**Autopilot servo actuator with mount**

**Who needs it**
- An autopilot maker that sells from a catalogue to avionics shops fitting light aircraft.
- They need a 28 V servo that moves one control run by chain on the computer's command. The pilot must always be able to win.

**Targets**
- 400 a year.
- Works cost at most 900 euros; tooling at most 10,000 euros.
- Output turns at 40 degrees a second; chain speed at least 13 mm/s.
- Holds a 19 kg (186 N) pull on the chain.
- Yields to the pilot at no more than 4.6 N m at the output.
- Frees the controls within 0.5 s of losing power, then adds at most 10 N of drag at the chain.
- 16 W running; still engages and holds at 22 V.
- At most 125 wide, 130 high and 210 mm deep without the lead; at most 2.3 kg.

**Must fit**
- Chain: 8 mm roller chain, ISO 606 05B. Both runs leave downward, rigged to 100 N each.
- Airframe: two brackets 80 mm apart, each with two 1/4-28 bolts 50 mm apart, one above the other. They reach no more than 15 mm past the bolts, behind or above.
- Output axis: midway between the brackets, 18.5 mm above the lower bolts.
- Chain plane: 26.75 mm in front of the bolt line.
- Harness: seven cores, 24 mm circular connector.
- Bonding strap: 6-32 screw.

**Environment**
- -40 to +70 °C, condensation, dust, chain oil close by.
- Vibration to RTCA DO-160; nothing may work loose.

**Service**
- Motor or electrical repair must not disturb the rigged chain.
- A shop can measure and reset the yielding torque, and the setting must then stay put.

## Design

**What the chain and the pilot ask**

Two limits bracket the output torque. The chain must pull 186 N, and the pilot must never meet more than 4.6 N m. On a 16-tooth sprocket the pitch radius is 4 / sin 11.25° = 20.5 mm, so 186 N needs 3.8 N m. The worst chain load is 4.6 / 0.0205 = 224 N plus two runs at 100 N, about 425 N downward.

The tooth count follows from these limits. With 18 teeth the radius is 23.0 mm, and a 4.0 N m setting pulls only 174 N. With 14 teeth at 40 degrees a second the chain moves at 12.5 mm/s, which is too slow. Fifteen would pass both, but its chain plates would foul the 32 mm hub that I need around the friction lining. Sixteen gives 14.3 mm/s.

**Where the release clutch belongs**

An electromagnetic clutch frees the controls when power goes. There are three places for it.

- **On the motor shaft** it would be smallest, but the pilot would drive the whole gearbox backwards. At 600:1 each mN m of drag there returns as 0.6 N m, or 29 N at the chain, against 10 N allowed.
- **On the output** it must hold 4.6 N m. A bought 39 mm clutch of 174 g, rated 1.1 N m, holds 0.65 N m hot at 22 V if its torque falls in step with the current. Scaled by the cube of its size, the output clutch would be about 75 mm across and 1.2 kg.
- **Between gearhead and spur gears** it sees a twelfth of the output torque, 4.6 / 12 = 0.38 N m, or about 0.41 N m with the losses of the gears. The 39 mm clutch then has a margin of 1.6, but none if its torque falls with the current's square, to 0.38 N m. I take this one, subject to the maker's hot figure.

The motor gives 15 mN m at 4,000 rpm. Through a 50:1 planetary gearhead and spur passes of 3:1 and 4:1 that is 6.7 rpm, or 40 degrees a second. At an assumed efficiency of 0.67 it is 6 N m, above anything the output can pass on.

**A friction clutch the pilot can beat**

If the release clutch sticks, the pilot still needs a way through, so a purely mechanical slip clutch carries the sprocket. Two phenolic washers, 29 by 21 mm, grip the drum's web. At 0.3 friction and 12.6 mm mean radius, 540 N gives 2 × 0.3 × 540 × 0.0126 = 4.1 N m.

One disc spring would be squeezed 0.33 mm, so 0.1 mm of wear would take nearly a third of its travel. Five in series are squeezed 1.65 mm, and the same wear costs about 5 % of the force. One central screw sets them and is wired to the pressure cup, which turns with it. A stainless ring with four notches, pressed into the drum, takes the torque meter's adapter.

Chain oil would ruin the setting. The drum therefore has a shroud with a drip lip round the rear lining, and its bush is PTFE-lined and runs dry.

**A sprocket out in front**

A sprocket between two bearings would cut the worst bearing load to about a third, but the chain and the adjusting screw would be shut inside the frame. I overhang it. The chain plane is 13 mm in front of the first bearing, and the bearings are 27.5 mm apart. The front one carries 425 × 40.5 / 27.5 = 626 N, plus about 43 N from the gear teeth. A 6900 bearing has a static rating of roughly 1.2 kN. Bending in the 10 mm shaft at that bearing is 5.5 N m / 98 mm³ = 56 MPa. Tripled for the sharp shoulder behind it, that is 168 MPa, against a fatigue limit of some 400 MPa for quenched and tempered 42CrMo4. The bearings have C3 clearance, so that the aluminium plates do not pinch them at -40 °C.

Two guard posts beside the sprocket keep a slack chain in its teeth.

**Parting the servo at the last mesh**

Repair must leave the chain rigged. The output shaft, slip clutch and sprocket therefore live in a mount that stays in the aircraft, and everything powered sits in a closed actuator behind it. They part where the 18-tooth pinion meets the 72-tooth wheel.

That mesh closes unseen. Two 4 mm dowels enter 5.5 mm before the teeth meet, and the teeth are pointed. At 4.6 N m the tooth force is 4.6 / 0.0288 = 160 N. On the 5.4 mm of face that the points leave, at module 0.8, that is about 120 MPa at the pinion's roots, against some 300 MPa for case-hardened 16MnCr5 under reversed load. The flanks, at about 760 MPa, decide the wheel's hardness, still to be specified.

Three M4 × 100 screws hold the halves together. They run in aluminium tubes through the actuator, and a key reaches them through plugged holes in the rear wall.

**The way into the airframe**

Hanging the mount from the actuator's case would send the chain load through thin sheet. Instead two milled side frames join the bearing carrier to the mount plate, and the airframe bolts thread into them. The worst bolt takes 106 N direct, 29 N from the torque across 80 mm, and 114 N at right angles from the 26.75 mm overhang: 177 N of shear. The folded housing is only a cover, clamped in between.

Behind the brackets the case may widen, so it is 106 mm across and sits 12 mm to the left of the output.

**Plates and sheet instead of dies**

A drawn or die-cast case would need a die that alone could use up the 10,000 euros. So the case is one laser-cut strip of 1.5 mm 5052 with four rolled corners and a welded floor, and the mount housing is cut and folded. Frame plates, case head and motor flange are milled from 6061, with related bores cut in one set-up so that gear centres hold. Shafts, spacers, posts and clutch pieces are turned. Gearmotor and release clutch are bought, because 400 a year would not repay developing either.

**Lead, relay and bonding**

The seven-core lead enters through a grommet and plugs into a board under the case head. A self-holding relay there, which the program does not draw, switches motor and clutch. Breaker, interrupt button and the motor's thermal switch each drop it, and it stays off until the pilot engages again. The four plugs have 2, 3, 4 and 7 ways, so none fits another's socket. The motor takes 0.35 A and the coils 0.22 A: 28 × 0.57 = 16 W. No wire crosses a turning joint.

A folded steel bracket on the lid takes the bonding strap. It carries no flight load.

**Building and servicing**

1. The clutch goes on the rear plate, then the spacers, the front plate with the intermediate shaft, and the tubes.
2. The head with its board follows, then the gearmotor from behind on its own flange.
3. Lid, lead and case close the actuator.
4. The mount is built round its shaft, the slip clutch is stacked from the front, and its torque is measured, set and wired. The housing and guards go on last.
5. The halves join on their dowels.

A motor change means the strap's screw, three long screws, four case screws and four flange screws, then four more on the bench to change the flange over. The chain stays on.

**What holds and what is thin**

- **Speed:** met at 28 V, 40 degrees a second and 14.3 mm/s; slower at 22 V.
- **Pull of 186 N:** met at room temperature if the clutch is set to at least 3.9 N m, with no help counted from the bush's friction. At 4.0 N m, 0.1 mm of lining wear uses up the margin, and the torque must be reset. A unit left at 3.4 N m pulls 166 N, a miss; it must be reset.
- **Yield at 4.6 N m:** not shown. The bush adds about 0.3 N m under full pull, so a setting of 4.3 N m has nothing in hand. The window is narrow, and friction over temperature is to be tested. If it takes the setting outside 3.8 to 4.3 N m, the linings must change.
- **Release in 0.5 s, drag under 10 N:** to be tested.
- **Power:** 16 W running, with nothing to spare. Cold coils take more, so the sum at -40 °C must be worked out with the motor's current at 186 N; a stalled motor takes more.
- **Hold at 22 V:** not shown. The clutch has 0.9 to 1.6 times what it needs, by estimate; if the maker's figure is at the low end, a larger one is needed. Relay pull-in with a hot coil is tight, so the relay must be chosen for it. Both to be tested.
- **Size:** met, 111 wide over the screw heads, 115 high, 186 mm deep, against 125, 130 and 210.
- **Mass:** met on estimate, 1.8 kg budgeted and nearer 2.0 kg by adding up the pieces, against 2.3 kg; to be weighed.
- **Chain, brackets, connector, strap screw:** met, with the mount 80 mm across, its bolts 50 mm apart and the axis 18.5 mm above the lower ones, but the screw leaves only 0.8 mm for the strap's tag; a thicker tag needs a longer screw. The strap's resistance through painted joints is to be tested.
- **Temperature, moisture, dust, oil:** to be tested. The covers fit closely but are not sealed.
- **Vibration:** to be tested. Screws have thread locker, lock nuts or wire.
- **Service:** met; the chain stays rigged for motor and electrical repair, and the torque is measured and set from the front with the chain and actuator off. The wire holds the screw, but wear still lowers the torque, so a checking interval must be set.
- **Cost and tooling:** not costed; the sums against 900 and 10,000 euros are due before release. Sheet and milled parts without dies, and the bought gearmotor and clutch, serve them.
- **Volume of 400:** suits these processes.

design.py (build123d, millimetres) builds the pieces and their assembly, and ends with product, the parts list, where each made piece names the folder of its shop programs. Part 1 of 3:

FILE: design.py
"""28 V autopilot servo actuator with its mount: gearmotor, engage clutch, two spur passes, slip clutch and chain sprocket."""
from math import acos, asin, cos, degrees, hypot, pi, radians, sin, sqrt, tan

from build123d import *


def polar(r, angle, about=(0, 0)):
    return (about[0] + r * cos(radians(angle)), about[1] + r * sin(radians(angle)))


def grid(xs, ys):
    return [(x, y) for x in xs for y in ys]


def circle_of(count, r, first=0, about=(0, 0)):
    return [polar(r, first + k * 360 / count, about) for k in range(count)]


# ---------------------------------------------------------------- sizes
# The mount's face is y = 0 and every shaft runs along y. Places on a plate are (x, z).
# Plates and turned pieces are built with z = 0 on their rear face and z toward the front.

EDGE, LEAD_IN = 0.3, 0.4  # chamfers on turned corners and at the mouths of seats
ROOT_R = 0.8  # where a hardened wheel meets its hub
RUNNING, SLIDING = 0.04, 0.02  # on diameter
BUSH_PRESS, RING_PRESS, PINION_PRESS = 0.04, 0.08, 0.03
# The ball bearings have clearance C3 and lie in H7 seats, so that the aluminium plates do not pinch them at -40 C.
BEARING_FIT, TAIL_FIT = 0.006, -0.008  # k5 on the shafts; g6 at the tail, which slides out of its bearing
END_FLOAT = 0.1  # of each shaft between its shoulders
PITCH = {2: 0.4, 3: 0.5, 3.5: 0.794, 4: 0.7, 6.35: 0.907, 16: 0.5}  # M2, M3, 6-32, M4, 1/4-28, M16 x 0.5
TAP_DRILL = {3: 2.5, 4: 3.3, 6.35: 5.5}
CLEAR = {3: 3.4, 4: 4.5, 6.35: 6.6}
SINK = {3: 6.72, 4: 8.96}  # countersinks for ISO 10642
M3_BLIND, M3_SHORT, M4_BLIND, SPACER_BLIND = (7, 9), (5.4, 6.5), (8, 10), (10, 12.5)  # depths of thread and tap drill

# Gear train, 50 x 3 x 4 = 600 : 1
FINE, COARSE, BACKLASH = 0.5, 0.8, 0.05
CLUTCH_TEETH, IDLER_TEETH, PINION_TEETH, WHEEL_TEETH = 24, 72, 18, 72
GEARHEAD_RATIO = 50
TOOTH_LAND = 0.2  # the teeth of the last pair are pointed where they slide into mesh
IDLER_ANGLE, MOTOR_ANGLE = 105, 270
OUTPUT = (0, 39)
IDLER = polar(COARSE * (PINION_TEETH + WHEEL_TEETH) / 2, IDLER_ANGLE, OUTPUT)
MOTOR = polar(FINE * (CLUTCH_TEETH + IDLER_TEETH) / 2, MOTOR_ANGLE, IDLER)

# Ball bearings as (bore, outside, width, outside of the inner ring)
OUTPUT_BEARING, PINION_BEARING, TAIL_BEARING = (10, 22, 6, 13.8), (8, 16, 5, 10.6), (5, 13, 4, 7.6)
SHOULDER = 3  # a seat's shoulder is this much smaller across than its bearing

# Mount housing
SHEET, BEND_R = 1.5, 1.5
MOUNT_W, MOUNT_H = 80, 97
MOUNT_D, HOUSING_D = 36, 35.6  # the housing stops short of the actuator
CORNER_GAP, CORNER_RELIEF, CORNER_NOTCH_R = 0.2, 0.5, 4.3
FACE_HOLE = 44
GUARD_R = 28
GUARDS = [polar(GUARD_R, angle, OUTPUT) for angle in (0, 180)]
TOP_GUARD = polar(GUARD_R, 90, OUTPUT)
SPARE_HOLES = circle_of(4, GUARD_R, 45, OUTPUT)
GUARD_HOLES, GUARD_HOLE_D = [*GUARDS, TOP_GUARD, *SPARE_HOLES], 4.4
NUT_SLOT_W, NUT_SLOT_Y, NUT_SLOT_R = 13, 18, 3  # lets the right-hand bolt's nut in

# Mount frame
CARRIER_W, CARRIER_Z, CARRIER_R, CARRIER_T = 74, (4, 87), 5, 6
PILOT_D = 43.5
CARRIER_WINDOWS, WINDOW_D = [(-13, 77), (13, 77), (-14, 13.5), (14, 13.5)], 11
MOUNT_PLATE_T, MOUNT_PLATE_GAP, MOUNT_PLATE_R = 7, 0.3, 2
NUT_NOTCH_Z = 86
PINION_WINDOW = 18
POST_D, SPIGOT_D, SPIGOT_L, SPIGOT_SEAT = 10, 7, 1.2, 1.5
CARRIER_Y = SHEET + CARRIER_T
SIDE_Z, SIDE_H, SIDE_T, SIDE_WEB, SIDE_WAIST, SIDE_R, SIDE_GAP = 45.5, 81, 12, 3.5, 39, (1, 3, 5.3), 0.1
SIDE_X, SIDE_L, SIDE_TAP_L = MOUNT_W / 2 - SHEET - SIDE_GAP, MOUNT_D - MOUNT_PLATE_T - CARRIER_Y, 9.5
SPIGOT_X, SPIGOT_SPAN = 31, 69
SIDE_SPIGOTS = grid((-SPIGOT_X, SPIGOT_X), (SIDE_Z - SPIGOT_SPAN / 2, SIDE_Z + SPIGOT_SPAN / 2))
SPIGOT_POSITION = 0.03  # zone of position for these spigots and their seats, so that any side frame goes into any plate

# The mount is bolted between two brackets of the airframe by four AN4 bolts, 1/4-28, two in each side frame.
AIRFRAME_D, AIRFRAME_SPAN, AIRFRAME_HOLE = 6.35, 50, 7
AIRFRAME_Y, AIRFRAME_Z = CARRIER_Y + SIDE_L / 2, (SIDE_Z - AIRFRAME_SPAN / 2, SIDE_Z + AIRFRAME_SPAN / 2)

# The closed actuator comes off the rigged mount by three long screws. A key reaches them through plugged holes in the rear wall,
# and they stay in their tubes. The dowels enter 5.5 mm before the teeth meet.
JOINING, JOINING_L, JOINING_GRIP, JOINING_HOLE = [(-31, 62), (12, 62), (-9, 15)], 100, 6.5, 8
JOINING_Y = MOUNT_D - JOINING_GRIP + JOINING_L
TUBE_D, TUBE_WALL, TUBE_SEAT, TUBE_PLAY = 8, 1.5, 1.5, 0.1
DOWELS, DOWEL_D, DOWEL_L = [(-20, 10), (10, 76)], 4, 18

# Output shaft and its wheel
WHEEL_Y, WHEEL_W, WHEEL_BORE, WHEEL_HUB_D, WHEEL_HUB_L = 28, 6, 12, 20, 8
WHEEL_HOLES, WHEEL_HOLE_D = circle_of(6, 18.5, 30), 12
COLLAR_D = 13.5
SHAFT_REAR_Y, SHAFT_NOSE_Y = MOUNT_D - MOUNT_PLATE_T + OUTPUT_BEARING[2], -23
HEX_AF, HEX_L, HEX_PLAY = 8.5, 8.3, 0.1
ADJUST_D, ADJUST_TAP_L, ADJUST_DRILL_L = 6.35, 8.5, 10
PIN_D, WHEEL_PIN_Y, FLANGE_PIN_Y = 3, 18, -9

# Slip clutch: two linings at 12.6 mm mean radius, 540 N and a friction of 0.3 slip at 4.0 N m. Under the chain's full pull the drum's bush adds 0.3 N m.
# The five discs are squeezed 1.65 mm, so 0.1 mm of wear costs 5 %. The screw has 1.6 mm left to go, and 0.8 mm of that gives 5.3 N m.
LINING_OD, LINING_ID, LINING_T, LINING_SPIGOT, LINING_PLAY = 29, 21, 1.5, 0.8, 0.5
FLANGE_Y, FLANGE_T, SLEEVE_D, BUSH_OD = -1, 2.5, 16, 18
PIN_RELIEF_D, PIN_RELIEF_W = 15.4, 4  # keeps the pin's holes off the bush
DRUM_Y = FLANGE_Y - FLANGE_T - LINING_T
DRUM_D, DRUM_RIM_L, DRUM_BORE, DRUM_WEB, RING_L = 43.5, 8, 38.5, 10, 7  # rim length and web
SHROUD_L, SHROUD_BORE, LIP_D, LIP_L = 4.5, 30, 34, 1.2  # a shroud with a drip lip keeps the chain's oil off the rear lining
DRUM_L = SHROUD_L + DRUM_WEB + RING_L
RING_ID, NOTCH_R, NOTCH_D, NOTCH_DEPTH = 34.5, 17, 3, 5
CUP_Y = DRUM_Y - DRUM_WEB - LINING_T + LINING_SPIGOT
CUP_D, CUP_BORE, CUP_RIM_Y, CUP_FLOOR_Y, CUP_GUIDE_L = 29, 26, -27, -21.4, 3
DISC_OD, DISC_ID, DISC_T, DISCS = 22.5, 11.2, 0.8, 5  # DIN 2093 series B
DISC_H = (CUP_FLOOR_Y - CUP_RIM_Y) / DISCS  # as squeezed; 1.45 free
THRUST_D, THRUST_T, THRUST_SPIGOT_L = 14.5, 1.2, 2.4
HEAD_AF, HEAD_H, ADJUST_L, ADJUST_RELIEF = 12, 4.8, 12, (5.1, 2)
WIRE_D, WIRE_HOLE, HEAD_WIRE_HOLE, WIRE_BELOW_RIM = 0.51, 1.2, 1.6, 1.35

# Sprocket for 8 mm roller chain, tooth form of ISO 606 05B-1
CHAIN_PITCH, SPROCKET_TEETH, SPROCKET_TIP_D, SPROCKET_HUB_D = 8, 16, 43.2, 32
CHAIN_Y, TOOTH_W, TOOTH_CHAMFER = -8.5, 2.7, (1.4, 0.4)
TOOTH_Z = DRUM_Y + SHROUD_L - CHAIN_Y - TOOTH_W / 2
ROLLER_SEAT_R, ROLLER_SEAT_ANGLE, FLANK_R = 2.6, 125, 12
SPROCKET_R = CHAIN_PITCH / 2 / sin(pi / SPROCKET_TEETH)

# Chain guards
GUARD_D, GUARD_L, GUARD_SHANK, GUARD_RELIEF, GUARD_SLOT = 6, 13.2, 8, (2.9, 1.6), (1, 1.5)
GUARD_WASHER = (4.2, 7.7, 0.8)

# Case, head and lid
CASE_X, CASE_W, CASE_R, CASE_H = -12, 106, 14, 90
CASE_Y, CASE_D = MOUNT_D + 0.5, 115
CASE_MID_Y = CASE_Y + CASE_D / 2
CASE_GAP, FLOOR_GAP, OPENING_GAP = 0.3, 0.1, 0.3
CASE_SCREW_Y, CASE_SCREW_Z, CASE_HOLE = (74, 126), 86.2, 3.8
HEAD_Z, DECK_Z, LID_Z = 83, 91.5, 97.5
NECK_W, NECK_D, NECK_R = 93, 104, 4
TRAY_W, TRAY_Y, TRAY_R, TRAY_FLOOR = 85, (55, 142), 14, 3.5
NOTCH_CORNER, WHEEL_SLOT = 1.6, (35, 7.5, 10, 3.2)  # wide, deep, high, corner
TRAY_WINDOWS, TRAY_WINDOW_R = [((-46, 22), (59, 74)), ((-50, 29), (82, 96.5)), ((-42, 18), (101, 137))], 5.2  # the middle one passes the lead's plug
PLATE_T = 2
LID_W, LID_Y, LID_R, TONGUE_W, TONGUE_Y = 97, (38, 149), 2, 79.5, 16
LID_SCREWS = grid((CASE_X - 41, CASE_X + 41), (48, 140))
GROMMET_SLOT, GROMMET_LIP, GROMMET_BORE, NUT_HOLE = (11, 25), 2, 6, 8.5  # the slot passes the lead's plug

# Top plates. They are no fixing for the servo: the lobe's screw takes the aircraft's bonding strap.
TOP_W, TOP_Y, TOP_R = 81, 15, 2
LOBE_Y, LOBE_TOP_Z, LOBE_TOP_W, LOBE_FOOT_Z, LOBE_FOOT_W, LOBE_R = 36, 115.2, 15, 106.3, 68, 6
LOBE_SCREW_Z, LOBE_SCREW_D, LOBE_HOLE = 108.5, 3.5, 3.8
LOBE_NUT_H = 3.6  # behind the lobe
BOLT_Y, BOLT_SPAN, BOLT_WASHER = 25, 65.5, (6.7, 12.7, 0.8)
BOLTS = [(CASE_X + side * BOLT_SPAN / 2, BOLT_Y) for side in (-1, 1)]
BRACKET_Z = LID_Z + 2 * PLATE_T

# Actuator frame
FRAME_X, FRAME_Z, FRAME_R = (-39, 25), 2, 3
FRONT_T, REAR_T, FRONT_TOP_Z = 6, 6, 97
FRONT_Y = MOUNT_D + FRONT_T
SPACERS, SPACER_L = grid((-33.5, 19.5), (11, 77)), 34
REAR_Y = FRONT_Y + SPACER_L + REAR_T
HEAD_FRONT_SCREWS = [(-33, 90), (19, 90)]
HEAD_TOP_SCREWS = [(x, REAR_Y - REAR_T / 2) for x in (-24, 2)]
FRAME_WINDOWS, FRAME_WINDOW_D = [(-25, 23), (7, 21)], 13

# Intermediate shaft
PINION_Y, PINION_W, IDLER_COLLAR_D, IDLER_BORE = 28.5, 7, 10.2, 7
IDLER_W, IDLER_NOSE_L, IDLER_HUB_D, IDLER_HUB_L, IDLER_PIN_D = 4.5, 1.5, 11, 5, 2
IDLER_Y = FRONT_Y + IDLER_NOSE_L + IDLER_W + IDLER_HUB_L
IDLER_TAIL_Y = REAR_Y - REAR_T + TAIL_BEARING[2]

CLUTCH_Y = REAR_Y - REAR_T
CLUTCH_D, CLUTCH_L, CLUTCH_BORE, CLUTCH_NOSE_D, CLUTCH_NOSE_L, CLUTCH_PILOT_L = 39, 22, 35, 20, 4.5, 8
EAR_AT, EAR_R, EAR_T, EAR_WAIST_R = 23, 3.8, 3, 19.3
COIL_Z, COIL_BORE, COIL_LEAD_Z, COIL_LEAD_ANGLE, COIL_OUTLET = (3, 11.5), 17.6, 7, 215, (5, 2.5)
INPUT_D, INPUT_Z, CORE_D, POLE_D, POLE_Z, ROTOR_T = 14, (-6.5, 7), 17, 34.4, 15.5, 3.5
INNER_POLE_BORE, POLE_RELIEF, POLE_SLOT, POLE_BRIDGE_W, POLE_BRIDGE_T, ARMATURE_ROOM_D = 21, 0.5, (25, 32.4), 1.8, 1.5, 37
AIR_GAP, ARMATURE_T, ARMATURE_BORE, SPRING_T, SPRING_ID, SPRING_OD, SPRING_SEAT = 0.25, 2.5, 12, 0.25, 18, 32, 2
SPRING_SLOT_W, SPRING_BRIDGE_W = 0.5, 3
HUB_T, HUB_JOURNAL_D, HUB_PILOT_D, HUB_PILOT_Z, STEM_D = 1.5, 8, 5, 10, 6
CLUTCH_PINION_Y, CLUTCH_PINION_W = 48.5, 5.5
MANDREL_HOLE = 4.8  # through the rotor, so that a mandrel backs the output shaft while its pinion is pressed on

# Gearmotor. It comes off to the rear with its flange, and its shaft draws out of the clutch's D-shaped bore.
MOTOR_FLANGE_W, MOTOR_FLANGE_H, MOTOR_FLANGE_T, MOTOR_FLANGE_R = 30, 43, 5, 4
MOTOR_FLANGE_HOLES = grid((-11, 11), (-18, 18))
MOTOR_Y = REAR_Y + MOTOR_FLANGE_T
GEARHEAD_D, GEARHEAD_L, GEARHEAD_PILOT, MOTOR_D, MOTOR_L = 36, 25, 20, 35, 33.5
MOTOR_SHAFT_D, MOTOR_SHAFT_L, MOTOR_FLAT, MOTOR_NOSE_D, MOTOR_NOSE_L = 6, 16.5, 0.5, 16, 3
GEARHEAD_HOLES = circle_of(4, 14, 45)
SWITCH_Y, SWITCH_SIZE = 126, (3.6, 7, 15)

# Terminal board, hung under the head with its parts downward
BOARD_W, BOARD_D, BOARD_T, BOARD_R, BOARD_Y, BOARD_HOLE, STANDOFF_L, STANDOFF_D = 82, 42, 1.6, 3, 118, 3.2, 5, 6
BOARD_HOLES = grid((-36.5, 36.5), (-16.5, 16.5))
BOARD_Z = HEAD_Z - STANDOFF_L
BOARD_SCREWS = [(CASE_X + x, BOARD_Y + y) for x, y in BOARD_HOLES]
PIN_PITCH, SOCKET_W, SOCKET_H, PLUG_H = 2.5, 6.4, 7.5, 9.8  # JST XA, with a latch
CATCH, CATCH_Z, LATCH_T, LATCH_W = 0.45, 4, 0.7, 3
# Sockets as (x, y, turn, ways). No two have the same number of ways, so no plug fits another's socket.
LEAD_SOCKET, MOTOR_SOCKET, SWITCH_SOCKET, COIL_SOCKET = (33, 0, 0, 7), (-29, -11.5, 180, 2), (-29, -1, 180, 3), (-29, 11.5, 180, 4)

# Lead and its circular connector
SLEEVE_OD, SLEEVE_ID, CORE_WIRE_D, CORES = 6.5, 3.8, 1.2, 7  # the jacket lies tight on the cores
LEAD_GRIP, CLIP_T = 5.9, 1  # clip and connector squeeze the jacket to this
LEAD_X, LEAD_Y, LEAD_END_Z = 20, REAR_Y + CLIP_T + LEAD_GRIP / 2, 31
LEAD_CLIP, WIRE_CLIP, WIRE_CLIP_REACH, WIRE_GRIP = (11.5, 37), (-35, 39), 5.5, 2.5
LEAD_ARCH = [(-39.5, 46, 142.5), (-32.5, 48.5, 143.5), (-22.5, 53.5, 142.5), (-13, 60.5, 140), (-1.5, 69.5, 133.5), (8.5, 79, 126.5), (14.5, 84, 118.5)]
BOOT_D, BOOT_L = 7.1, 17
CONNECTOR_AT, CONNECTOR_TILT, CONNECTOR_L = (-82.5, 45, 104), 43, 52
CLAMP_Z, CLAMP_L, CLAMP_W, CLAMP_D, CLAMP_SPLIT, CLAMP_SCREW_AT, CLAMP_SCREW_D = 45, 5.2, 17, 19, 1.5, 6, 2
CONTACTS, CONTACT_Z, CONTACT_L = [*circle_of(6, 4.2), (0, 0)], 4, 24

OUTPUT_TURN, DRUM_TURN, HEAD_TURN = 190, 73, 173


# ---------------------------------------------------------------- shared features

def turned(*runs, side=1, edge=EDGE):
    """Half section (r, z) of a turned face from z = 0, in runs of (diameter, length). Corners that stand out are chamfered."""
    points, z = [], 0
    for k, (d, length) in enumerate(runs):
        drops = [side * (d - runs[n][0]) / 2 if 0 <= n < len(runs) else edge for n in (k - 1, k + 1)]
        a, b = (min(edge, drop) if drop > 0.05 else 0 for drop in drops)
        for point in ((d / 2 - side * a, z), (d / 2, z + a), (d / 2, z + length - b), (d / 2 - side * b, z + length)):
            if not points or hypot(point[0] - points[-1][0], point[1] - points[-1][1]) > 1e-6:
                points.append(point)
        z += length
    return points


def bored(*runs, edge=EDGE):
    return turned(*runs, side=-1, edge=edge)


def half_section(outside, inside=None):
    inside = inside or [(0, outside[0][1]), (0, outside[-1][1])]
    return Plane.XZ * Face(Wire.make_polygon([*outside, *inside[::-1]]))


def rounded(*corners):
    """A flat outline through corners (x, y) or (x, y, radius)."""
    face = Face(Wire.make_polygon([c[:2] for c in corners]))
    face = face if face.normal_at().Z > 0 else Face(Wire.make_polygon([c[:2] for c in corners[::-1]]))
    for x, y, r in (c for c in corners if len(c) == 3):
        face = face.fillet_2d(r, [face.vertices().sort_by_distance((x, y, 0))[0]])
    return face


def panel(xs, ys, r):
    return rounded((xs[0], ys[0], r), (xs[1], ys[0], r), (xs[1], ys[1], r), (xs[0], ys[1], r))


def span(middle, width):
    return (middle - width / 2, middle + width / 2)


def above(z, places):
    return [Pos(x, y, z) for x, y in places]


def below(z, places):
    return [Pos(x, y, z) * Rot(180, 0, 0) for x, y in places]


def facing(point, normal):
    return Plane(point, z_dir=normal).location


def sink(mouths, d, depth, mouth=None, drilled=None):
    """Holes of diameter d from each mouth, with a 90 degree lead-in that opens to mouth. drilled: depth of the tap drill under a blind thread."""
    lead = (mouth - d) / 2 if mouth else 0
    wall = [(d / 2 + lead, 0), (d / 2, -lead), (d / 2, -depth)] if lead else [(d / 2, 0), (d / 2, -depth)]
    core = TAP_DRILL[d] / 2 if drilled else 0
    floor = [(core, -depth), (core, -drilled), (0, -drilled - core * tan(radians(31)))] if drilled else [(0, -depth)]
    cutter = Solid.revolve(Plane.XZ * Face(Wire.make_polygon([(0, 0), *wall, *floor])), 360, Axis.Z)
    add([place * cutter for place in mouths], mode=Mode.SUBTRACT)


def blind_thread(mouths, d, depths):
    sink(mouths, d, depths[0], drilled=depths[1])


def seat(mouths, d, depth):
    sink(mouths, d, depth, d + 2 * LEAD_IN)


def blend_root(part, d, z):
    fillet([edge for edge in part.edges().filter_by(GeomType.CIRCLE) if (edge.arc_center - Vector(0, 0, z)).length + abs(edge.radius - d / 2) < 1e-3], ROOT_R)


def cross_hole(z, d, reach=30):
    with Locations((0, 0, z)):
        Cylinder(d / 2, 2 * reach, rotation=(0, 90, 0), mode=Mode.SUBTRACT)


def tube(outer, inner, z0, z1):
    return Solid.revolve(half_section([(outer / 2, z0), (outer / 2, z1)], [(inner / 2, z0), (inner / 2, z1)]), 360, Axis.Z)


def block(xs, ys, zs, mode=Mode.ADD):
    with Locations((xs[0], ys[0], zs[0])):
        Box(xs[1] - xs[0], ys[1] - ys[0], zs[1] - zs[0], align=Align.MIN, mode=mode)


def hexagon(across_flats, turn=0):
    return Face(Wire.make_polygon(circle_of(6, across_flats / sqrt(3), turn)))


def tip_d(module, teeth):
    return module * (teeth + 2)


def tooth_gaps(module, teeth):
    """What the hob takes from the blank: all that lies outside 20 degree involute teeth, with a tooth on +X."""
    pitch = module * teeth / 2
    base, root, out = pitch * cos(radians(20)), pitch - 1.25 * module, pitch + 1.1 * module

    def flank(r, k, side):
        roll = acos(min(base / r, 1))
        half = (pi * module / 2 - BACKLASH) / (2 * pitch) + tan(radians(20)) - radians(20) - tan(roll) + roll
        return polar(r, k * 360 / teeth + side * degrees(half))

    low, edges = max(base, root), []
    for k in range(teeth):
        edges += [Edge.make_three_point_arc(*(flank(r, k, side) for r in (low, (2 * low + out) / 3, out))) for side in (-1, 1)]
        edges += [Edge.make_line(flank(out, k, -1), flank(out, k, 1)), Edge.make_line(flank(root, k, 1), flank(root, k + 1, -1))]
        edges += [Edge.make_line(flank(root, k, side), flank(low, k, side)) for side in (-1, 1) if low > root]
    return [Face(Wire.make_circle(out + module), [Wire(edges)])]


def cut_faces(faces, z, depth):
    add([Solid.extrude(Pos(0, 0, z) * face, (0, 0, depth)) for face in faces], mode=Mode.SUBTRACT)


def pointing(module, teeth):
    """(radius, depth) of a 90 degree cutter's tip at the root of a tooth gap and beyond the tips, where it leaves each tooth a narrow land."""
    return [(r, r * sin(pi / teeth) - TOOTH_LAND / 2) for r in (module * (teeth / 2 - 1), module * (teeth / 2 + 3))]


def point_teeth(module, teeth, face):
    """Bevels both flanks of every tooth at the gear's face."""
    (root, depth), (out, _) = pointing(module, teeth)
    half = 180 / teeth

    def outline(r, z):
        left, right = (Vector(*polar(r, side * (90 + half), (root, 0)), z) for side in (1, -1))
        ends = [point + Vector(polar(out - root, side * half)) for point, side in ((left, 1), (right, -1))]
        return Wire([Edge.make_three_point_arc(left, (root - r, 0, z), right), Edge.make_line(right, ends[1]), Edge.make_line(*ends[::-1]), Edge.make_line(ends[0], left)])

    cutter = Solid.make_loft([outline(depth, 0), outline(TOOTH_LAND / 2, TOOTH_LAND / 2 - depth)], ruled=True)
    add([face * cutter.rotate(Axis.Z, (2 * k + 1) * half) for k in range(teeth)], mode=Mode.SUBTRACT)


# ---------------------------------------------------------------- mount

def make_mount_housing():
    """Folded box, open at the rear, with relieved corners. Built where it stands."""
    bend = BEND_R + SHEET
    with BuildPart() as housing:
        with BuildSketch(Plane.XY.offset(bend)):
            with Locations((0, HOUSING_D)):
                RectangleRounded(MOUNT_W, 2 * HOUSING_D, bend)
                RectangleRounded(MOUNT_W - 2 * SHEET, 2 * (HOUSING_D - SHEET), BEND_R, mode=Mode.SUBTRACT)
        extrude(amount=MOUNT_H - 2 * bend)
        with BuildSketch(Plane.YZ):
            with Locations((HOUSING_D, MOUNT_H / 2)):
                RectangleRounded(2 * HOUSING_D, MOUNT_H, bend)
                RectangleRounded(2 * (HOUSING_D - SHEET), MOUNT_H - 2 * SHEET, BEND_R, mode=Mode.SUBTRACT)
        extrude(amount=MOUNT_W / 2 - bend, both=True)
        split(bisect_by=Plane.XZ.offset(-HOUSING_D), keep=Keep.TOP)
        # behind the reliefs the flanges widen until they nearly meet
        flange, short = (bend + CORNER_RELIEF, HOUSING_D), 2 * (SHEET + CORNER_GAP)
        for side in (-1, 1):
            block(span(side * (MOUNT_W - SHEET) / 2, SHEET), flange, span(MOUNT_H / 2, MOUNT_H - short))
            block(span(0, MOUNT_W - short), flange, span((MOUNT_H + side * (MOUNT_H - SHEET)) / 2, SHEET))
        sink([on(corner, 0) for corner in grid(span(0, MOUNT_W), (0, MOUNT_H))], 2 * CORNER_NOTCH_R, bend + CORNER_RELIEF)
        sink([facing((side * MOUNT_W / 2, AIRFRAME_Y, z), (side, 0, 0)) for side, z in grid((-1, 1), AIRFRAME_Z)], AIRFRAME_HOLE, SHEET)
        sink([on(OUTPUT, 0)], FACE_HOLE, SHEET)
        sink([on(place, 0) for place in GUARD_HOLES], GUARD_HOLE_D, SHEET)
        cut_faces([panel(span(BOLTS[1][0], NUT_SLOT_W), (NUT_SLOT_Y, 2 * HOUSING_D), NUT_SLOT_R)], MOUNT_H, -SHEET)
    return housing.part


def carrier_outline():
    return panel(span(0, CARRIER_W), CARRIER_Z, CARRIER_R)


def make_bearing_carrier():
    """Front plate of the mount's frame. Its pilot centres the housing, and the guards screw into it."""
    _, outside, width, _ = OUTPUT_BEARING
    with BuildPart() as carrier:
        extrude(carrier_outline(), CARRIER_T)
        add(Pos(*OUTPUT) * Solid.revolve(half_section([(PILOT_D / 2, 0), *turned((PILOT_D, CARRIER_Y))[-2:]]), 360, Axis.Z))
        seat(below(0, [OUTPUT]), outside, width)
        sink(below(0, [OUTPUT]), outside - SHOULDER, CARRIER_Y)
        sink(below(0, GUARD_HOLES), 4, CARRIER_T)
        sink(below(0, CARRIER_WINDOWS), WINDOW_D, CARRIER_T)
        seat(below(0, SIDE_SPIGOTS), SPIGOT_D, SPIGOT_SEAT)
        sink(above(CARRIER_T, SIDE_SPIGOTS), CLEAR[4], CARRIER_T, SINK[4])
    return carrier.part


def mount_plate_outline():
    (x0, x1), (z0, z1) = span(0, MOUNT_W - 2 * (SHEET + MOUNT_PLATE_GAP)), span(MOUNT_H / 2, MOUNT_H - 2 * (SHEET + MOUNT_PLATE_GAP))
    n0, n1 = span(BOLTS[1][0], NUT_SLOT_W + 1)
    r = MOUNT_PLATE_R
    return rounded((x0, z0, r), (x1, z0, r), (x1, z1, r), (n1, z1, r), (n1, NUT_NOTCH_Z, 6), (n0, NUT_NOTCH_Z, 6), (n0, z1, r), (x0, z1, r))


def make_mount_plate():
    """Rear plate of the mount, on which the actuator is dowelled. With the actuator off, a tool in the pinion's window locks the wheel."""
    _, outside, width, _ = OUTPUT_BEARING
    with BuildPart() as plate:
        extrude(mount_plate_outline(), MOUNT_PLATE_T)
        seat(above(MOUNT_PLATE_T, [OUTPUT]), outside, width)
        sink(below(0, [OUTPUT]), outside - SHOULDER, MOUNT_PLATE_T)
        seat(below(0, [IDLER]), PINION_WINDOW, MOUNT_PLATE_T)
        seat(below(0, DOWELS), DOWEL_D + SLIDING, MOUNT_PLATE_T)
        sink(below(0, JOINING), 4, MOUNT_PLATE_T)
        seat(above(MOUNT_PLATE_T, SIDE_SPIGOTS), SPIGOT_D, SPIGOT_SEAT)
        sink(below(0, SIDE_SPIGOTS), CLEAR[4], MOUNT_PLATE_T, SINK[4])
    return plate.part


def side_frame_outline():
    (edge, nose, root), end, waist = SIDE_R, SIDE_H / 2, SIDE_WAIST / 2
    half = [(end, SIDE_X, edge), (end, SIDE_X - SIDE_T, edge), (waist, SIDE_X - SIDE_T, nose), (waist, SIDE_X - SIDE_WEB, root)]
    return rounded(*half, *((-x, y, r) for x, y, r in half[::-1]))


SIDE_FRAME_SPIGOTS = grid(span(0, SPIGOT_SPAN), [SPIGOT_X])
SIDE_FRAME_HOLES = [(x, SIDE_X, SPIGOT_L + SIDE_L / 2) for x in span(0, AIRFRAME_SPAN)]


def make_side_frame():
    """Spigoted between carrier and mount plate, waisted for the wheel, and tapped for the airframe's bolts. Its x runs up the mount's side."""
    length = SIDE_L + 2 * SPIGOT_L
    with BuildPart() as frame:
        extrude(Pos(0, 0, SPIGOT_L) * side_frame_outline(), SIDE_L)
        add([Pos(*place) * Solid.revolve(half_section(turned((SPIGOT_D - RUNNING, length))), 360, Axis.Z) for place in SIDE_FRAME_SPIGOTS])
        sink(below(0, SIDE_FRAME_SPIGOTS), TAP_DRILL[4], length)
        sink(below(0, SIDE_FRAME_SPIGOTS) + above(length, SIDE_FRAME_SPIGOTS), 4, SIDE_TAP_L, 4 + 2 * EDGE)
        sink([facing(hole, (0, 1, 0)) for hole in SIDE_FRAME_HOLES], AIRFRAME_D, SIDE_T, AIRFRAME_D + 2 * LEAD_IN)
    return frame.part


def output_shaft_outside(stock=0):
    bore, _, width, _ = OUTPUT_BEARING
    collar_y = WHEEL_Y - WHEEL_W - WHEEL_HUB_L
    return turned((bore + BEARING_FIT + stock, width + END_FLOAT), (WHEEL_BORE - SLIDING, SHAFT_REAR_Y - width - END_FLOAT - collar_y), (COLLAR_D, collar_y - CARRIER_Y),
                  (bore + BEARING_FIT + stock, width), (bore - SLIDING, SHEET - SHAFT_NOSE_Y))


def make_output_shaft():
    """Carries wheel and backing flange on cross pins."""
    length = SHAFT_REAR_Y - SHAFT_NOSE_Y
    with BuildPart() as shaft:
        revolve(half_section(output_shaft_outside()), Axis.Z)
        cut_faces([Face(Wire.make_circle(COLLAR_D), [hexagon(HEX_AF).outer_wire()])], length, -HEX_L)
        sink(above(length, [(0, 0)]), ADJUST_D, ADJUST_TAP_L, drilled=ADJUST_DRILL_L)
        for y in (WHEEL_PIN_Y, FLANGE_PIN_Y):
            cross_hole(SHAFT_REAR_Y - y, PIN_D)
    return shaft.part


WHEEL_SECTION = turned((tip_d(COARSE, WHEEL_TEETH), WHEEL_W), (WHEEL_HUB_D, WHEEL_HUB_L)), bored((WHEEL_BORE, WHEEL_W + WHEEL_HUB_L))


def make_output_wheel():
    with BuildPart() as wheel:
        revolve(half_section(*WHEEL_SECTION), Axis.Z)
        blend_root(wheel, WHEEL_HUB_D, WHEEL_W)
        cut_faces(tooth_gaps(COARSE, WHEEL_TEETH), 0, WHEEL_W)
        point_teeth(COARSE, WHEEL_TEETH, Rot(180, 0, 0))
        sink(below(0, WHEEL_HOLES), WHEEL_HOLE_D, WHEEL_W)
        cross_hole(WHEEL_Y - WHEEL_PIN_Y, PIN_D)
    return wheel.part


FLANGE_SECTION = (turned((COLLAR_D, SHEET - FLANGE_Y), (LINING_OD, FLANGE_T), (LINING_ID - LINING_PLAY, LINING_SPIGOT), (SLEEVE_D - RUNNING, LINING_T - LINING_SPIGOT + DRUM_WEB)),
                  bored((OUTPUT_BEARING[0], SHEET - DRUM_Y + DRUM_WEB)))
PIN_RELIEF_Z = span(SHEET - FLANGE_PIN_Y, PIN_RELIEF_W)


def make_backing_flange():
    """Backs the rear lining."""
    with BuildPart() as flange:
        revolve(half_section(*FLANGE_SECTION), Axis.Z)
        add(tube(BUSH_OD, PIN_RELIEF_D, *PIN_RELIEF_Z), mode=Mode.SUBTRACT)
        cross_hole(SHEET - FLANGE_PIN_Y, PIN_D)
    return flange.part


LINING_SECTION = turned((LINING_OD, LINING_T), edge=0), bored((LINING_ID, LINING_T), edge=0)


def make_friction_washer():
    with BuildPart() as washer:
        revolve(half_section(*LINING_SECTION), Axis.Z)
    return washer.part


def drum_outside():
    hub, tip, (down, along) = SPROCKET_HUB_D / 2, SPROCKET_TIP_D / 2, TOOTH_CHAMFER
    front, rim = TOOTH_Z + TOOTH_W, DRUM_L - DRUM_RIM_L
    return [(LIP_D / 2 - EDGE, 0), (LIP_D / 2, EDGE), (LIP_D / 2, LIP_L), (hub, LIP_L), (hub, TOOTH_Z), (tip - down, TOOTH_Z), (tip, TOOTH_Z + along), (tip, front - along),
            (tip - down, front), (hub, front), (hub, rim), (DRUM_D / 2, rim), (DRUM_D / 2, DRUM_L - 0.5), (DRUM_D / 2 - 0.5, DRUM_L)]


DRUM_INSIDE = bored((SHROUD_BORE, SHROUD_L), (BUSH_OD, DRUM_WEB), (DRUM_BORE, RING_L))


def sprocket_gap():
    """One roller seat with its two flanks, on +X, run out past the tips."""
    half, roller = ROLLER_SEAT_ANGLE / 2, (SPROCKET_R, 0)
    centre = polar(ROLLER_SEAT_R + FLANK_R, 180 - half, roller)
    flank = [polar(FLANK_R, -half + swing, centre) for swing in (0, 8, 16)]
    other = [(x, -y) for x, y in flank]
    return Face(Wire([Edge.make_three_point_arc(*flank[::-1]), Edge.make_three_point_arc(flank[0], (SPROCKET_R - ROLLER_SEAT_R, 0), other[0]),
                      Edge.make_three_point_arc(*other), Edge.make_line(other[-1], flank[-1])]))


def make_sprocket_drum():
    """The output: chain teeth behind the clutch drum, and a web that the two linings grip, each in a recess."""
    with BuildPart() as drum:
        revolve(half_section(drum_outside(), DRUM_INSIDE), Axis.Z)
        cut_faces([sprocket_gap().rotate(Axis.Z, (k + 0.5) * 360 / SPROCKET_TEETH) for k in range(SPROCKET_TEETH)], TOOTH_Z, TOOTH_W)
    return drum.part


RING_SECTION = turned((DRUM_BORE + RING_PRESS, RING_L)), bored((RING_ID, RING_L))


def make_notched_ring():
    """Pressed into the drum. Its four notches take the torque meter's adapter."""
    with BuildPart() as ring:
        revolve(half_section(*RING_SECTION), Axis.Z)
        sink(above(RING_L, circle_of(4, NOTCH_R)), NOTCH_D, NOTCH_DEPTH)
    return ring.part


CUP_L = CUP_Y - CUP_RIM_Y
CUP_SECTION = (turned((LINING_ID - LINING_PLAY, LINING_SPIGOT), (CUP_D, CUP_L - LINING_SPIGOT)),
               bored((HEX_AF, CUP_Y - CUP_FLOOR_Y), (DISC_OD + 0.4, CUP_GUIDE_L), (CUP_BORE, CUP_FLOOR_Y - CUP_RIM_Y - CUP_GUIDE_L)))


def make_pressure_cup():
    """Slides on the shaft's hexagon, holds the disc springs and anchors the locking wire."""
    with BuildPart() as cup:
        revolve(half_section(*CUP_SECTION), Axis.Z)
        cut_faces([hexagon(HEX_AF + HEX_PLAY)], 0, CUP_L)
        sink([facing((CUP_D / 2, 0, CUP_L - WIRE_BELOW_RIM), (1, 0, 0))], WIRE_HOLE, 2)
    return cup.part


THRUST_SECTION = turned((DISC_ID - 0.2, THRUST_SPIGOT_L), (THRUST_D, THRUST_T)), bored((CLEAR[ADJUST_D], THRUST_SPIGOT_L + THRUST_T))


def make_thrust_washer():
    """Under the adjusting screw; its spigot centres the disc springs."""
    with BuildPart() as washer:
        revolve(half_section(*THRUST_SECTION), Axis.Z)
    return washer.part


def adjusting_screw_outside():
    corner, crown = HEAD_AF / sqrt(3) + 0.2, HEAD_AF / 2 - 0.1
    return [(ADJUST_D / 2 - 0.7, 0), (ADJUST_D / 2, 0.7), (ADJUST_D / 2, ADJUST_L), (corner, ADJUST_L),
            (corner, ADJUST_L + HEAD_H - (corner - crown) * tan(radians(30))), (crown, ADJUST_L + HEAD_H)]


def make_adjusting_screw():
    """Sets the slip torque. 1/4-28 UNF, with the head drilled for the wire."""
    with BuildPart() as screw:
        revolve(half_section(adjusting_screw_outside()), Axis.Z)
        add(tube(HEAD_AF, ADJUST_RELIEF[0], ADJUST_L - ADJUST_RELIEF[1], ADJUST_L), mode=Mode.SUBTRACT)
        cut_faces([Face(Wire.make_circle(HEAD_AF), [hexagon(HEAD_AF, 30).outer_wire()])], ADJUST_L, HEAD_H)
        cross_hole(ADJUST_L + HEAD_H / 2, HEAD_WIRE_HOLE)
    return screw.part


GUARD_OUTSIDE = [(1.45, 0), (2, 0.55), *turned((4, GUARD_SHANK), (GUARD_D, GUARD_L))[2:]]


def make_guard_post():
    """Keeps the chain in the teeth, and holds the housing on the carrier. M4."""
    top = GUARD_SHANK + GUARD_L
    with BuildPart() as post:
        revolve(half_section(GUARD_OUTSIDE), Axis.Z)
        add(tube(GUARD_D, GUARD_RELIEF[0], GUARD_SHANK - GUARD_RELIEF[1], GUARD_SHANK), mode=Mode.SUBTRACT)
        block(span(0, 2 * GUARD_D), span(0, GUARD_SLOT[0]), (top - GUARD_SLOT[1], top), Mode.SUBTRACT)
    return post.part


# ---------------------------------------------------------------- case and top plates, built where they stand in plan

def case_outline(inset=0):
    return panel(span(CASE_X, CASE_W - 2 * inset), span(CASE_MID_Y, CASE_D - 2 * inset), CASE_R - inset)


OPENING_X = (FRAME_X[0] - OPENING_GAP, FRAME_X[1] + OPENING_GAP)
CASE_SCREWS = [((CASE_X + side * CASE_W / 2, y, CASE_SCREW_Z), (side, 0, 0)) for side in (-1, 1) for y in CASE_SCREW_Y]
SKIRT_HOLES = [((x - way[0] * (SHEET + CASE_GAP), y, z - HEAD_Z), way) for (x, y, z), way in CASE_SCREWS]


def make_case():
    """One strip with four rolled corners. The front plate fills the gap between its ends."""
    with BuildPart() as case:
        with BuildSketch():
            add(case_outline())
            add(case_outline(SHEET), mode=Mode.SUBTRACT)
        extrude(amount=CASE_H)
        block(OPENING_X, span(CASE_Y, 4 * SHEET), (0, CASE_H), Mode.SUBTRACT)
        sink([facing(*screw) for screw in CASE_SCREWS], CASE_HOLE, SHEET)
        sink([behind(place, CASE_Y + CASE_D) for place in JOINING], JOINING_HOLE, SHEET)
    return case.part


def floor_outline():
    inset = SHEET + FLOOR_GAP
    (x0, x1), (y0, y1), r = span(CASE_X, CASE_W - 2 * inset), span(CASE_MID_Y, CASE_D - 2 * inset), CASE_R - inset
    return rounded((x0, y0, r), (FRAME_X[0], y0), (FRAME_X[0], CASE_Y), (FRAME_X[1], CASE_Y), (FRAME_X[1], y0), (x1, y0, r), (x1, y1, r), (x0, y1, r))


def make_case_floor():
    """TIG welded into the case before painting."""
    with BuildPart() as floor:
        extrude(floor_outline(), SHEET)
    return floor.part


def neck_outline():
    return panel(span(CASE_X, NECK_W), (FRONT_Y, FRONT_Y + NECK_D), NECK_R)


def tray_outline():
    return panel(span(CASE_X, TRAY_W), TRAY_Y, TRAY_R)


def plate_notch():
    return panel((FRAME_X[0] - NOTCH_CORNER, FRAME_X[1] + NOTCH_CORNER), (CASE_Y - 8, FRONT_Y), NOTCH_CORNER)


def wheel_slot():
    return panel(span(IDLER[0], WHEEL_SLOT[0]), (CASE_Y - 2, FRONT_Y + WHEEL_SLOT[1]), WHEEL_SLOT[3])


def tray_windows():
    return [panel(xs, ys, TRAY_WINDOW_R) for xs, ys in TRAY_WINDOWS]


def make_case_head():
    """Skirt inside the case, deck on its rim and a neck under the lid. It ties the two frame plates and carries the board. z = 0 is its underside."""
    top = LID_Z - HEAD_Z
    with BuildPart() as head:
        extrude(case_outline(SHEET + CASE_GAP), CASE_H - HEAD_Z)
        extrude(Pos(0, 0, CASE_H - HEAD_Z) * case_outline(), DECK_Z - CASE_H)
        extrude(Pos(0, 0, DECK_Z - HEAD_Z) * neck_outline(), LID_Z - DECK_Z)
        cut_faces([tray_outline()], TRAY_FLOOR, top)
        cut_faces([plate_notch()], 0, top)
        cut_faces([wheel_slot()], 0, WHEEL_SLOT[2])
        cut_faces(tray_windows(), 0, TRAY_FLOOR)
        sink(below(0, HEAD_TOP_SCREWS), CLEAR[3], TRAY_FLOOR)
        sink(below(0, BOARD_SCREWS), 3, TRAY_FLOOR)
        blind_thread(above(top, LID_SCREWS), 3, M3_BLIND)
        blind_thread([on((x, z - HEAD_Z), FRONT_Y) for x, z in HEAD_FRONT_SCREWS], 4, M4_BLIND)
        blind_thread([facing(*hole) for hole in SKIRT_HOLES], 3, M3_SHORT)
    return head.part


def lid_outline():
    (x0, x1), (t0, t1), (y0, y1) = span(CASE_X, LID_W), span(CASE_X, TONGUE_W), LID_Y
    return rounded(*((x, y, LID_R) for x, y in ((t0, TONGUE_Y), (t1, TONGUE_Y), (t1, y0), (x1, y0), (x1, y1), (x0, y1), (x0, y0), (t0, y0))))


def grommet_slot(grow=0):
    wide, long = (size + 2 * grow for size in GROMMET_SLOT)
    y, r = (long - wide) / 2, wide / 2
    return Face(Wire([Edge.make_line((r, -y), (r, y)), Edge.make_three_point_arc((r, y), (0, y + r), (-r, y)),
                      Edge.make_line((-r, y), (-r, -y)), Edge.make_three_point_arc((-r, -y), (0, -y - r), (r, -y))]))


def make_lid():
    """Closes the head. Its tongue reaches over the mount and carries the top plates."""
    with BuildPart() as lid:
        extrude(lid_outline(), PLATE_T)
        sink(below(0, LID_SCREWS), CLEAR[3], PLATE_T)
        sink(below(0, BOLTS), NUT_HOLE, PLATE_T)
        cut_faces([Pos(LEAD_X, LEAD_Y) * grommet_slot()], 0, PLATE_T)
    return lid.part


def top_plate_outline():
    return panel(span(CASE_X, TOP_W), (TOP_Y, LOBE_Y + PLATE_T), TOP_R)


def make_top_plate():
    with BuildPart() as plate:
        extrude(top_plate_outline(), PLATE_T)
        sink(below(0, BOLTS), CLEAR[6.35], PLATE_T)
    return plate.part


def lobe_corners():
    """The upright lobe from the end of the bend up, as (x, height over the bracket's underside)."""
    (f0, f1), (t0, t1) = span(CASE_X, LOBE_FOOT_W), span(CASE_X, LOBE_TOP_W)
    root, foot, top = PLATE_T + BEND_R, LOBE_FOOT_Z - BRACKET_Z, LOBE_TOP_Z - BRACKET_Z
    return [(f1, root), (f1, foot), (t1, top, LOBE_R), (t0, top, LOBE_R), (f0, foot), (f0, root)]


def make_lobe_bracket():
    (x0, x1), bend_y = span(CASE_X, TOP_W), LOBE_Y - BEND_R
    with BuildPart() as bracket:
        extrude(rounded((x0, TOP_Y, TOP_R), (x1, TOP_Y, TOP_R), (x1, bend_y, TOP_R), (x0, bend_y, TOP_R)), PLATE_T)
        with BuildSketch(Plane.XZ.offset(-bend_y)):
            with Locations((CASE_X, PLATE_T / 2)):
                Rectangle(LOBE_FOOT_W, PLATE_T)
        revolve(axis=Axis((0, bend_y, PLATE_T + BEND_R), (1, 0, 0)), revolution_arc=90)
        extrude(Plane.XZ.offset(-LOBE_Y - PLATE_T) * rounded(*lobe_corners()), PLATE_T)
        sink(below(0, BOLTS), CLEAR[6.35], PLATE_T)
        sink([on((CASE_X, LOBE_SCREW_Z - BRACKET_Z), LOBE_Y)], LOBE_HOLE, PLATE_T)
    return bracket.part


# ---------------------------------------------------------------- actuator

def frame_outline(top):
    return panel(FRAME_X, (FRAME_Z, top), FRAME_R)


def make_front_plate():
    _, outside, width, _ = PINION_BEARING
    with BuildPart() as plate:
        extrude(frame_outline(FRONT_TOP_Z), FRONT_T)
        seat(below(0, [IDLER]), outside, width)
        sink(below(0, [IDLER]), outside - SHOULDER, FRONT_T)
        seat(below(0, SPACERS), SPIGOT_D, SPIGOT_SEAT)
        seat(below(0, JOINING), TUBE_D + TUBE_PLAY, TUBE_SEAT)
        sink(below(0, JOINING), CLEAR[4], FRONT_T)
        seat(above(FRONT_T, DOWELS), DOWEL_D - SLIDING, FRONT_T)
        sink(above(FRONT_T, SPACERS + HEAD_FRONT_SCREWS), CLEAR[4], FRONT_T, SINK[4])
    return plate.part


EARS = [(MOTOR[0] + side * EAR_AT, MOTOR[1]) for side in (-1, 1)]
MOTOR_SCREWS, FLANGE_SCREWS = ([(MOTOR[0] + x, MOTOR[1] + z) for x, z in holes] for holes in (GEARHEAD_HOLES, MOTOR_FLANGE_HOLES))
REAR_THREADS = [*EARS, *FLANGE_SCREWS, LEAD_CLIP, WIRE_CLIP]

def make_rear_plate():
    """The clutch's pilot passes through it and centres the motor's flange behind. The clutch also keeps the tail bearing in its seat."""
    _, outside, width, _ = TAIL_BEARING
    with BuildPart() as plate:
        extrude(frame_outline(HEAD_Z), REAR_T)
        seat(above(REAR_T, [IDLER]), outside, width)
        sink(below(0, [IDLER]), outside - SHOULDER, REAR_T)
        seat(above(REAR_T, [MOTOR]), GEARHEAD_PILOT, REAR_T)
        seat(above(REAR_T, SPACERS), SPIGOT_D, SPIGOT_SEAT)
        sink(below(0, SPACERS), CLEAR[4], REAR_T, SINK[4])
        sink(below(0, REAR_THREADS), 3, REAR_T)
        seat(below(0, JOINING), TUBE_D + TUBE_PLAY, REAR_T)
        for mouths in (below(0, FRAME_WINDOWS), above(REAR_T, FRAME_WINDOWS)):
            seat(mouths, FRAME_WINDOW_D, REAR_T)
        blind_thread([facing((x, HEAD_Z, REAR_T / 2), (0, 1, 0)) for x, _ in HEAD_TOP_SCREWS], 3, M3_BLIND)
    return plate.part


def motor_flange_outline():
    return panel(span(0, MOTOR_FLANGE_W), span(0, MOTOR_FLANGE_H), MOTOR_FLANGE_R)


def make_motor_flange():
    """Its one bore takes the gearhead's pilot from behind and the clutch's from the front."""
    with BuildPart() as flange:
        extrude(motor_flange_outline(), MOTOR_FLANGE_T)
        for mouths in (below(0, [(0, 0)]), above(MOTOR_FLANGE_T, [(0, 0)])):
            seat(mouths, GEARHEAD_PILOT, MOTOR_FLANGE_T)
        sink(above(MOTOR_FLANGE_T, GEARHEAD_HOLES), CLEAR[3], MOTOR_FLANGE_T, SINK[3])
        sink(below(0, MOTOR_FLANGE_HOLES), CLEAR[3], MOTOR_FLANGE_T)
    return flange.part


TUBE_L = JOINING_Y - FRONT_Y + TUBE_SEAT


def make_guide_tube():
    """Leads a joining screw through the closed actuator, and takes its clamping force to the front plate."""
    with BuildPart() as guide:
        add(tube(TUBE_D, TUBE_D - 2 * TUBE_WALL, 0, TUBE_L))
    return guide.part


SPACER_OUTSIDE = turned((SPIGOT_D - RUNNING, SPIGOT_L), (POST_D, SPACER_L), (SPIGOT_D - RUNNING, SPIGOT_L))


def make_spacer():
    length = SPACER_L + 2 * SPIGOT_L
    with BuildPart() as spacer:
        revolve(half_section(SPACER_OUTSIDE), Axis.Z)
        sink(below(0, [(0, 0)]) + above(length, [(0, 0)]), 4, SPACER_BLIND[0], 4 + 2 * EDGE, drilled=SPACER_BLIND[1])
    return spacer.part


def idler_shaft_outside(stock=0):
    tail, front = TAIL_BEARING, PINION_BEARING
    return turned((tail[0] + TAIL_FIT + stock, tail[2] + END_FLOAT), (IDLER_BORE - SLIDING, SPACER_L), (front[0] + BEARING_FIT + stock, front[2] - END_FLOAT),
                  (IDLER_COLLAR_D, FRONT_Y - front[2] - PINION_Y), (tip_d(COARSE, PINION_TEETH), PINION_W))


def make_intermediate_shaft():
    """Its pinion stands out of the actuator and meshes with the wheel in the mount."""
    with BuildPart() as shaft:
        revolve(half_section(idler_shaft_outside()), Axis.Z)
        cut_faces(tooth_gaps(COARSE, PINION_TEETH), IDLER_TAIL_Y - PINION_Y, PINION_W)
        point_teeth(COARSE, PINION_TEETH, Pos(0, 0, IDLER_TAIL_Y - PINION_Y + PINION_W))
        cross_hole(IDLER_TAIL_Y - IDLER_Y + IDLER_HUB_L / 2, IDLER_PIN_D)
    return shaft.part


IDLER_SECTION = turned((IDLER_HUB_D, IDLER_HUB_L), (tip_d(FINE, IDLER_TEETH), IDLER_W), (IDLER_COLLAR_D, IDLER_NOSE_L)), bored((IDLER_BORE, IDLER_Y - FRONT_Y))


def make_intermediate_wheel():
    with BuildPart() as wheel:
        revolve(half_section(*IDLER_SECTION), Axis.Z)
        blend_root(wheel, IDLER_HUB_D, IDLER_HUB_L)
        blend_root(wheel, IDLER_COLLAR_D, IDLER_HUB_L + IDLER_W)
        cut_faces(tooth_gaps(FINE, IDLER_TEETH), IDLER_HUB_L, IDLER_W)
        cross_hole(IDLER_HUB_L / 2, IDLER_PIN_D)
    return wheel.part


CLUTCH_PINION_SECTION = turned((tip_d(FINE, CLUTCH_TEETH), CLUTCH_PINION_W)), bored((STEM_D - PINION_PRESS, CLUTCH_PINION_W))


def make_clutch_pinion():
    """Pressed onto the clutch's shaft, up to its shoulder."""
    with BuildPart() as pinion:
        revolve(half_section(*CLUTCH_PINION_SECTION), Axis.Z)
        cut_faces(tooth_gaps(FINE, CLUTCH_TEETH), 0, CLUTCH_PINION_W)
    return pinion.part


STANDOFF_SECTION = turned((STANDOFF_D, STANDOFF_L)), bored((BOARD_HOLE, STANDOFF_L))


def make_standoff():
    with BuildPart() as standoff:
        revolve(half_section(*STANDOFF_SECTION), Axis.Z)
    return standoff.part


def make_terminal_board():
    with BuildPart() as board:
        with BuildSketch():
            RectangleRounded(BOARD_W, BOARD_D, BOARD_R)
            with Locations(*BOARD_HOLES):
                Circle(BOARD_HOLE / 2, mode=Mode.SUBTRACT)
        extrude(amount=BOARD_T)
    return board.part


# ---------------------------------------------------------------- bought units

def ear_outline():
    lean = asin((EAR_WAIST_R - EAR_R) / EAR_AT)
    x, y = EAR_AT + EAR_R / sin(lean), EAR_WAIST_R / cos(lean)
    return rounded((x, 0, EAR_R), (0, y, EAR_WAIST_R), (-x, 0, EAR_R), (0, -y, EAR_WAIST_R))


def revolved(z, outside, inside=None):
    return Pos(0, 0, z) * Solid.revolve(half_section(outside, inside), 360, Axis.Z)


def arc_slots(inner, outer, bridge, turn=0):
    """Three slots in the ring between two diameters, parted by bridges of that width."""
    ring, bar = Face(Wire.make_circle(outer / 2), [Wire.make_circle(inner / 2)]), rounded((0, -bridge / 2), (outer, -bridge / 2), (outer, bridge / 2), (0, bridge / 2))
    return (Sketch([ring]) - [bar.rotate(Axis.Z, turn + 120 * k) for k in range(3)]).faces()


SPRING_Z = POLE_Z + ARMATURE_T
CAP_Z = SPRING_Z + AIR_GAP + SPRING_T + HUB_T + EDGE


def make_coil_cup():
    """The clutch's housing and field, with two ears, a pilot and the outlet of its leads. Its wall stands back from the armature."""
    outside = turned((GEARHEAD_PILOT - RUNNING, CLUTCH_PILOT_L), (CLUTCH_D, CLUTCH_L), (CLUTCH_NOSE_D, CLUTCH_NOSE_L))
    inside = bored((INPUT_D + RUNNING, CLUTCH_PILOT_L + COIL_Z[0]), (CLUTCH_BORE, POLE_Z - COIL_Z[0]), (ARMATURE_ROOM_D, CAP_Z - POLE_Z),
                   (HUB_JOURNAL_D + RUNNING, CLUTCH_L + CLUTCH_NOSE_L - CAP_Z), edge=0)
    outlet, (across, proud) = facing((*polar(CLUTCH_D / 2, COIL_LEAD_ANGLE), COIL_LEAD_Z), (*polar(1, COIL_LEAD_ANGLE), 0)), COIL_OUTLET
    with BuildPart() as cup:
        with BuildSketch():
            add(ear_outline())
            Circle(CLUTCH_BORE / 2, mode=Mode.SUBTRACT)
            with Locations((-EAR_AT, 0), (EAR_AT, 0)):
                Circle(CLEAR[3] / 2, mode=Mode.SUBTRACT)
        extrude(amount=EAR_T)
        add(revolved(-CLUTCH_PILOT_L, outside, inside))
        add(outlet * revolved(-1, turned((across, proud + 1))))
        sink([outlet * Pos(0, 0, proud)], WIRE_GRIP, proud + (CLUTCH_D - CLUTCH_BORE) / 2 + 0.5)
    return cup.part


def make_winding():
    with BuildPart() as winding:
        add(tube(CLUTCH_BORE, COIL_BORE, *COIL_Z))
    return winding.part


def make_clutch_rotor():
    """Hollow input hub, core and two ring poles. The slots between the poles send the flux through the armature. The flat in its bore takes the gearhead's torque."""
    start, end = INPUT_Z
    neck = COIL_Z[0] + EDGE - start
    with BuildPart() as rotor:
        add(revolved(start, turned((INPUT_D, neck), (CORE_D, POLE_Z - ROTOR_T - start - neck), (POLE_D, ROTOR_T))))
        seat(below(start, [(0, 0)]), MOTOR_SHAFT_D, end - start)
        block((MOTOR_SHAFT_D / 2 - MOTOR_FLAT + SLIDING, MOTOR_SHAFT_D / 2 + 1), span(0, MOTOR_SHAFT_D), (start + 1, end))
        sink(above(POLE_Z, [(0, 0)]), HUB_PILOT_D + RUNNING, POLE_Z - HUB_PILOT_Z + 1)
        sink(above(POLE_Z, [(0, 0)]), MANDREL_HOLE, POLE_Z - end)
        sink(above(POLE_Z, [(0, 0)]), INNER_POLE_BORE, POLE_RELIEF)
        add(tube(*POLE_SLOT[::-1], POLE_Z - ROTOR_T + POLE_BRIDGE_T, POLE_Z), mode=Mode.SUBTRACT)
        cut_faces(arc_slots(*POLE_SLOT, POLE_BRIDGE_W), POLE_Z - ROTOR_T, POLE_BRIDGE_T)
    return rotor.part


def make_armature():
    with BuildPart() as armature:
        add(revolved(POLE_Z, turned((POLE_D, ARMATURE_T)), bored((ARMATURE_BORE, ARMATURE_T))))
    return armature.part


def make_return_spring():
    """Riveted to the hub inside and to the armature outside. Two staggered rows of slots leave six leaves between the rims. It lies flat when the coil is off."""
    inner, outer = SPRING_ID / 2, SPRING_OD / 2
    rear = [(inner, AIR_GAP), (inner + SPRING_SEAT, AIR_GAP), (outer - SPRING_SEAT, 0), (outer, 0)]
    with BuildPart() as spring:
        add(revolved(SPRING_Z, rear, [(r, z + SPRING_T) for r, z in rear]))
        for r, turn in ((inner + SPRING_SEAT, 0), (outer - SPRING_SEAT - SPRING_SLOT_W, 60)):
            cut_faces(arc_slots(2 * r, 2 * (r + SPRING_SLOT_W), SPRING_BRIDGE_W, turn), SPRING_Z, AIR_GAP + SPRING_T)
    return spring.part


def make_clutch_hub():
    """The clutch's output shaft, which turns freely while the coil is off. It is non-magnetic, so that no flux passes by the poles."""
    stop, shoulder = SPRING_Z + AIR_GAP, CLUTCH_Y - CLUTCH_PINION_Y
    with BuildPart() as hub:
        add(revolved(HUB_PILOT_Z, turned((HUB_PILOT_D, POLE_Z + EDGE - HUB_PILOT_Z), (ARMATURE_BORE - 0.1, stop - POLE_Z - EDGE), (SPRING_ID, SPRING_T), (SPRING_ID + 2 * SPRING_SEAT, HUB_T),
                                         (HUB_JOURNAL_D, shoulder - stop - SPRING_T - HUB_T), (STEM_D, CLUTCH_PINION_W), edge=0.2)))
    return hub.part


def make_drum_bush():
    """ISO 3547 wrapped bush with a PTFE lining, as pressed in. It runs dry between the linings."""
    with BuildPart() as bush:
        revolve(half_section(turned((BUSH_OD + BUSH_PRESS, DRUM_WEB)), bored((SLEEVE_D, DRUM_WEB), edge=0.2)), Axis.Z)
    return bush.part


def make_gearhead_case():
    """z = 0 is the mounting face."""
    with BuildPart() as case:
        add(Pos(0, 0, -GEARHEAD_L) * Solid.revolve(half_section(turned((GEARHEAD_D, GEARHEAD_L), (GEARHEAD_PILOT - RUNNING, 2)),
                                                                bored((MOTOR_NOSE_D, MOTOR_NOSE_L), (31, 14), (MOTOR_SHAFT_D + RUNNING, 10))), 360, Axis.Z))
        sink(above(0, GEARHEAD_HOLES), 3, 6.5)
    return case.part
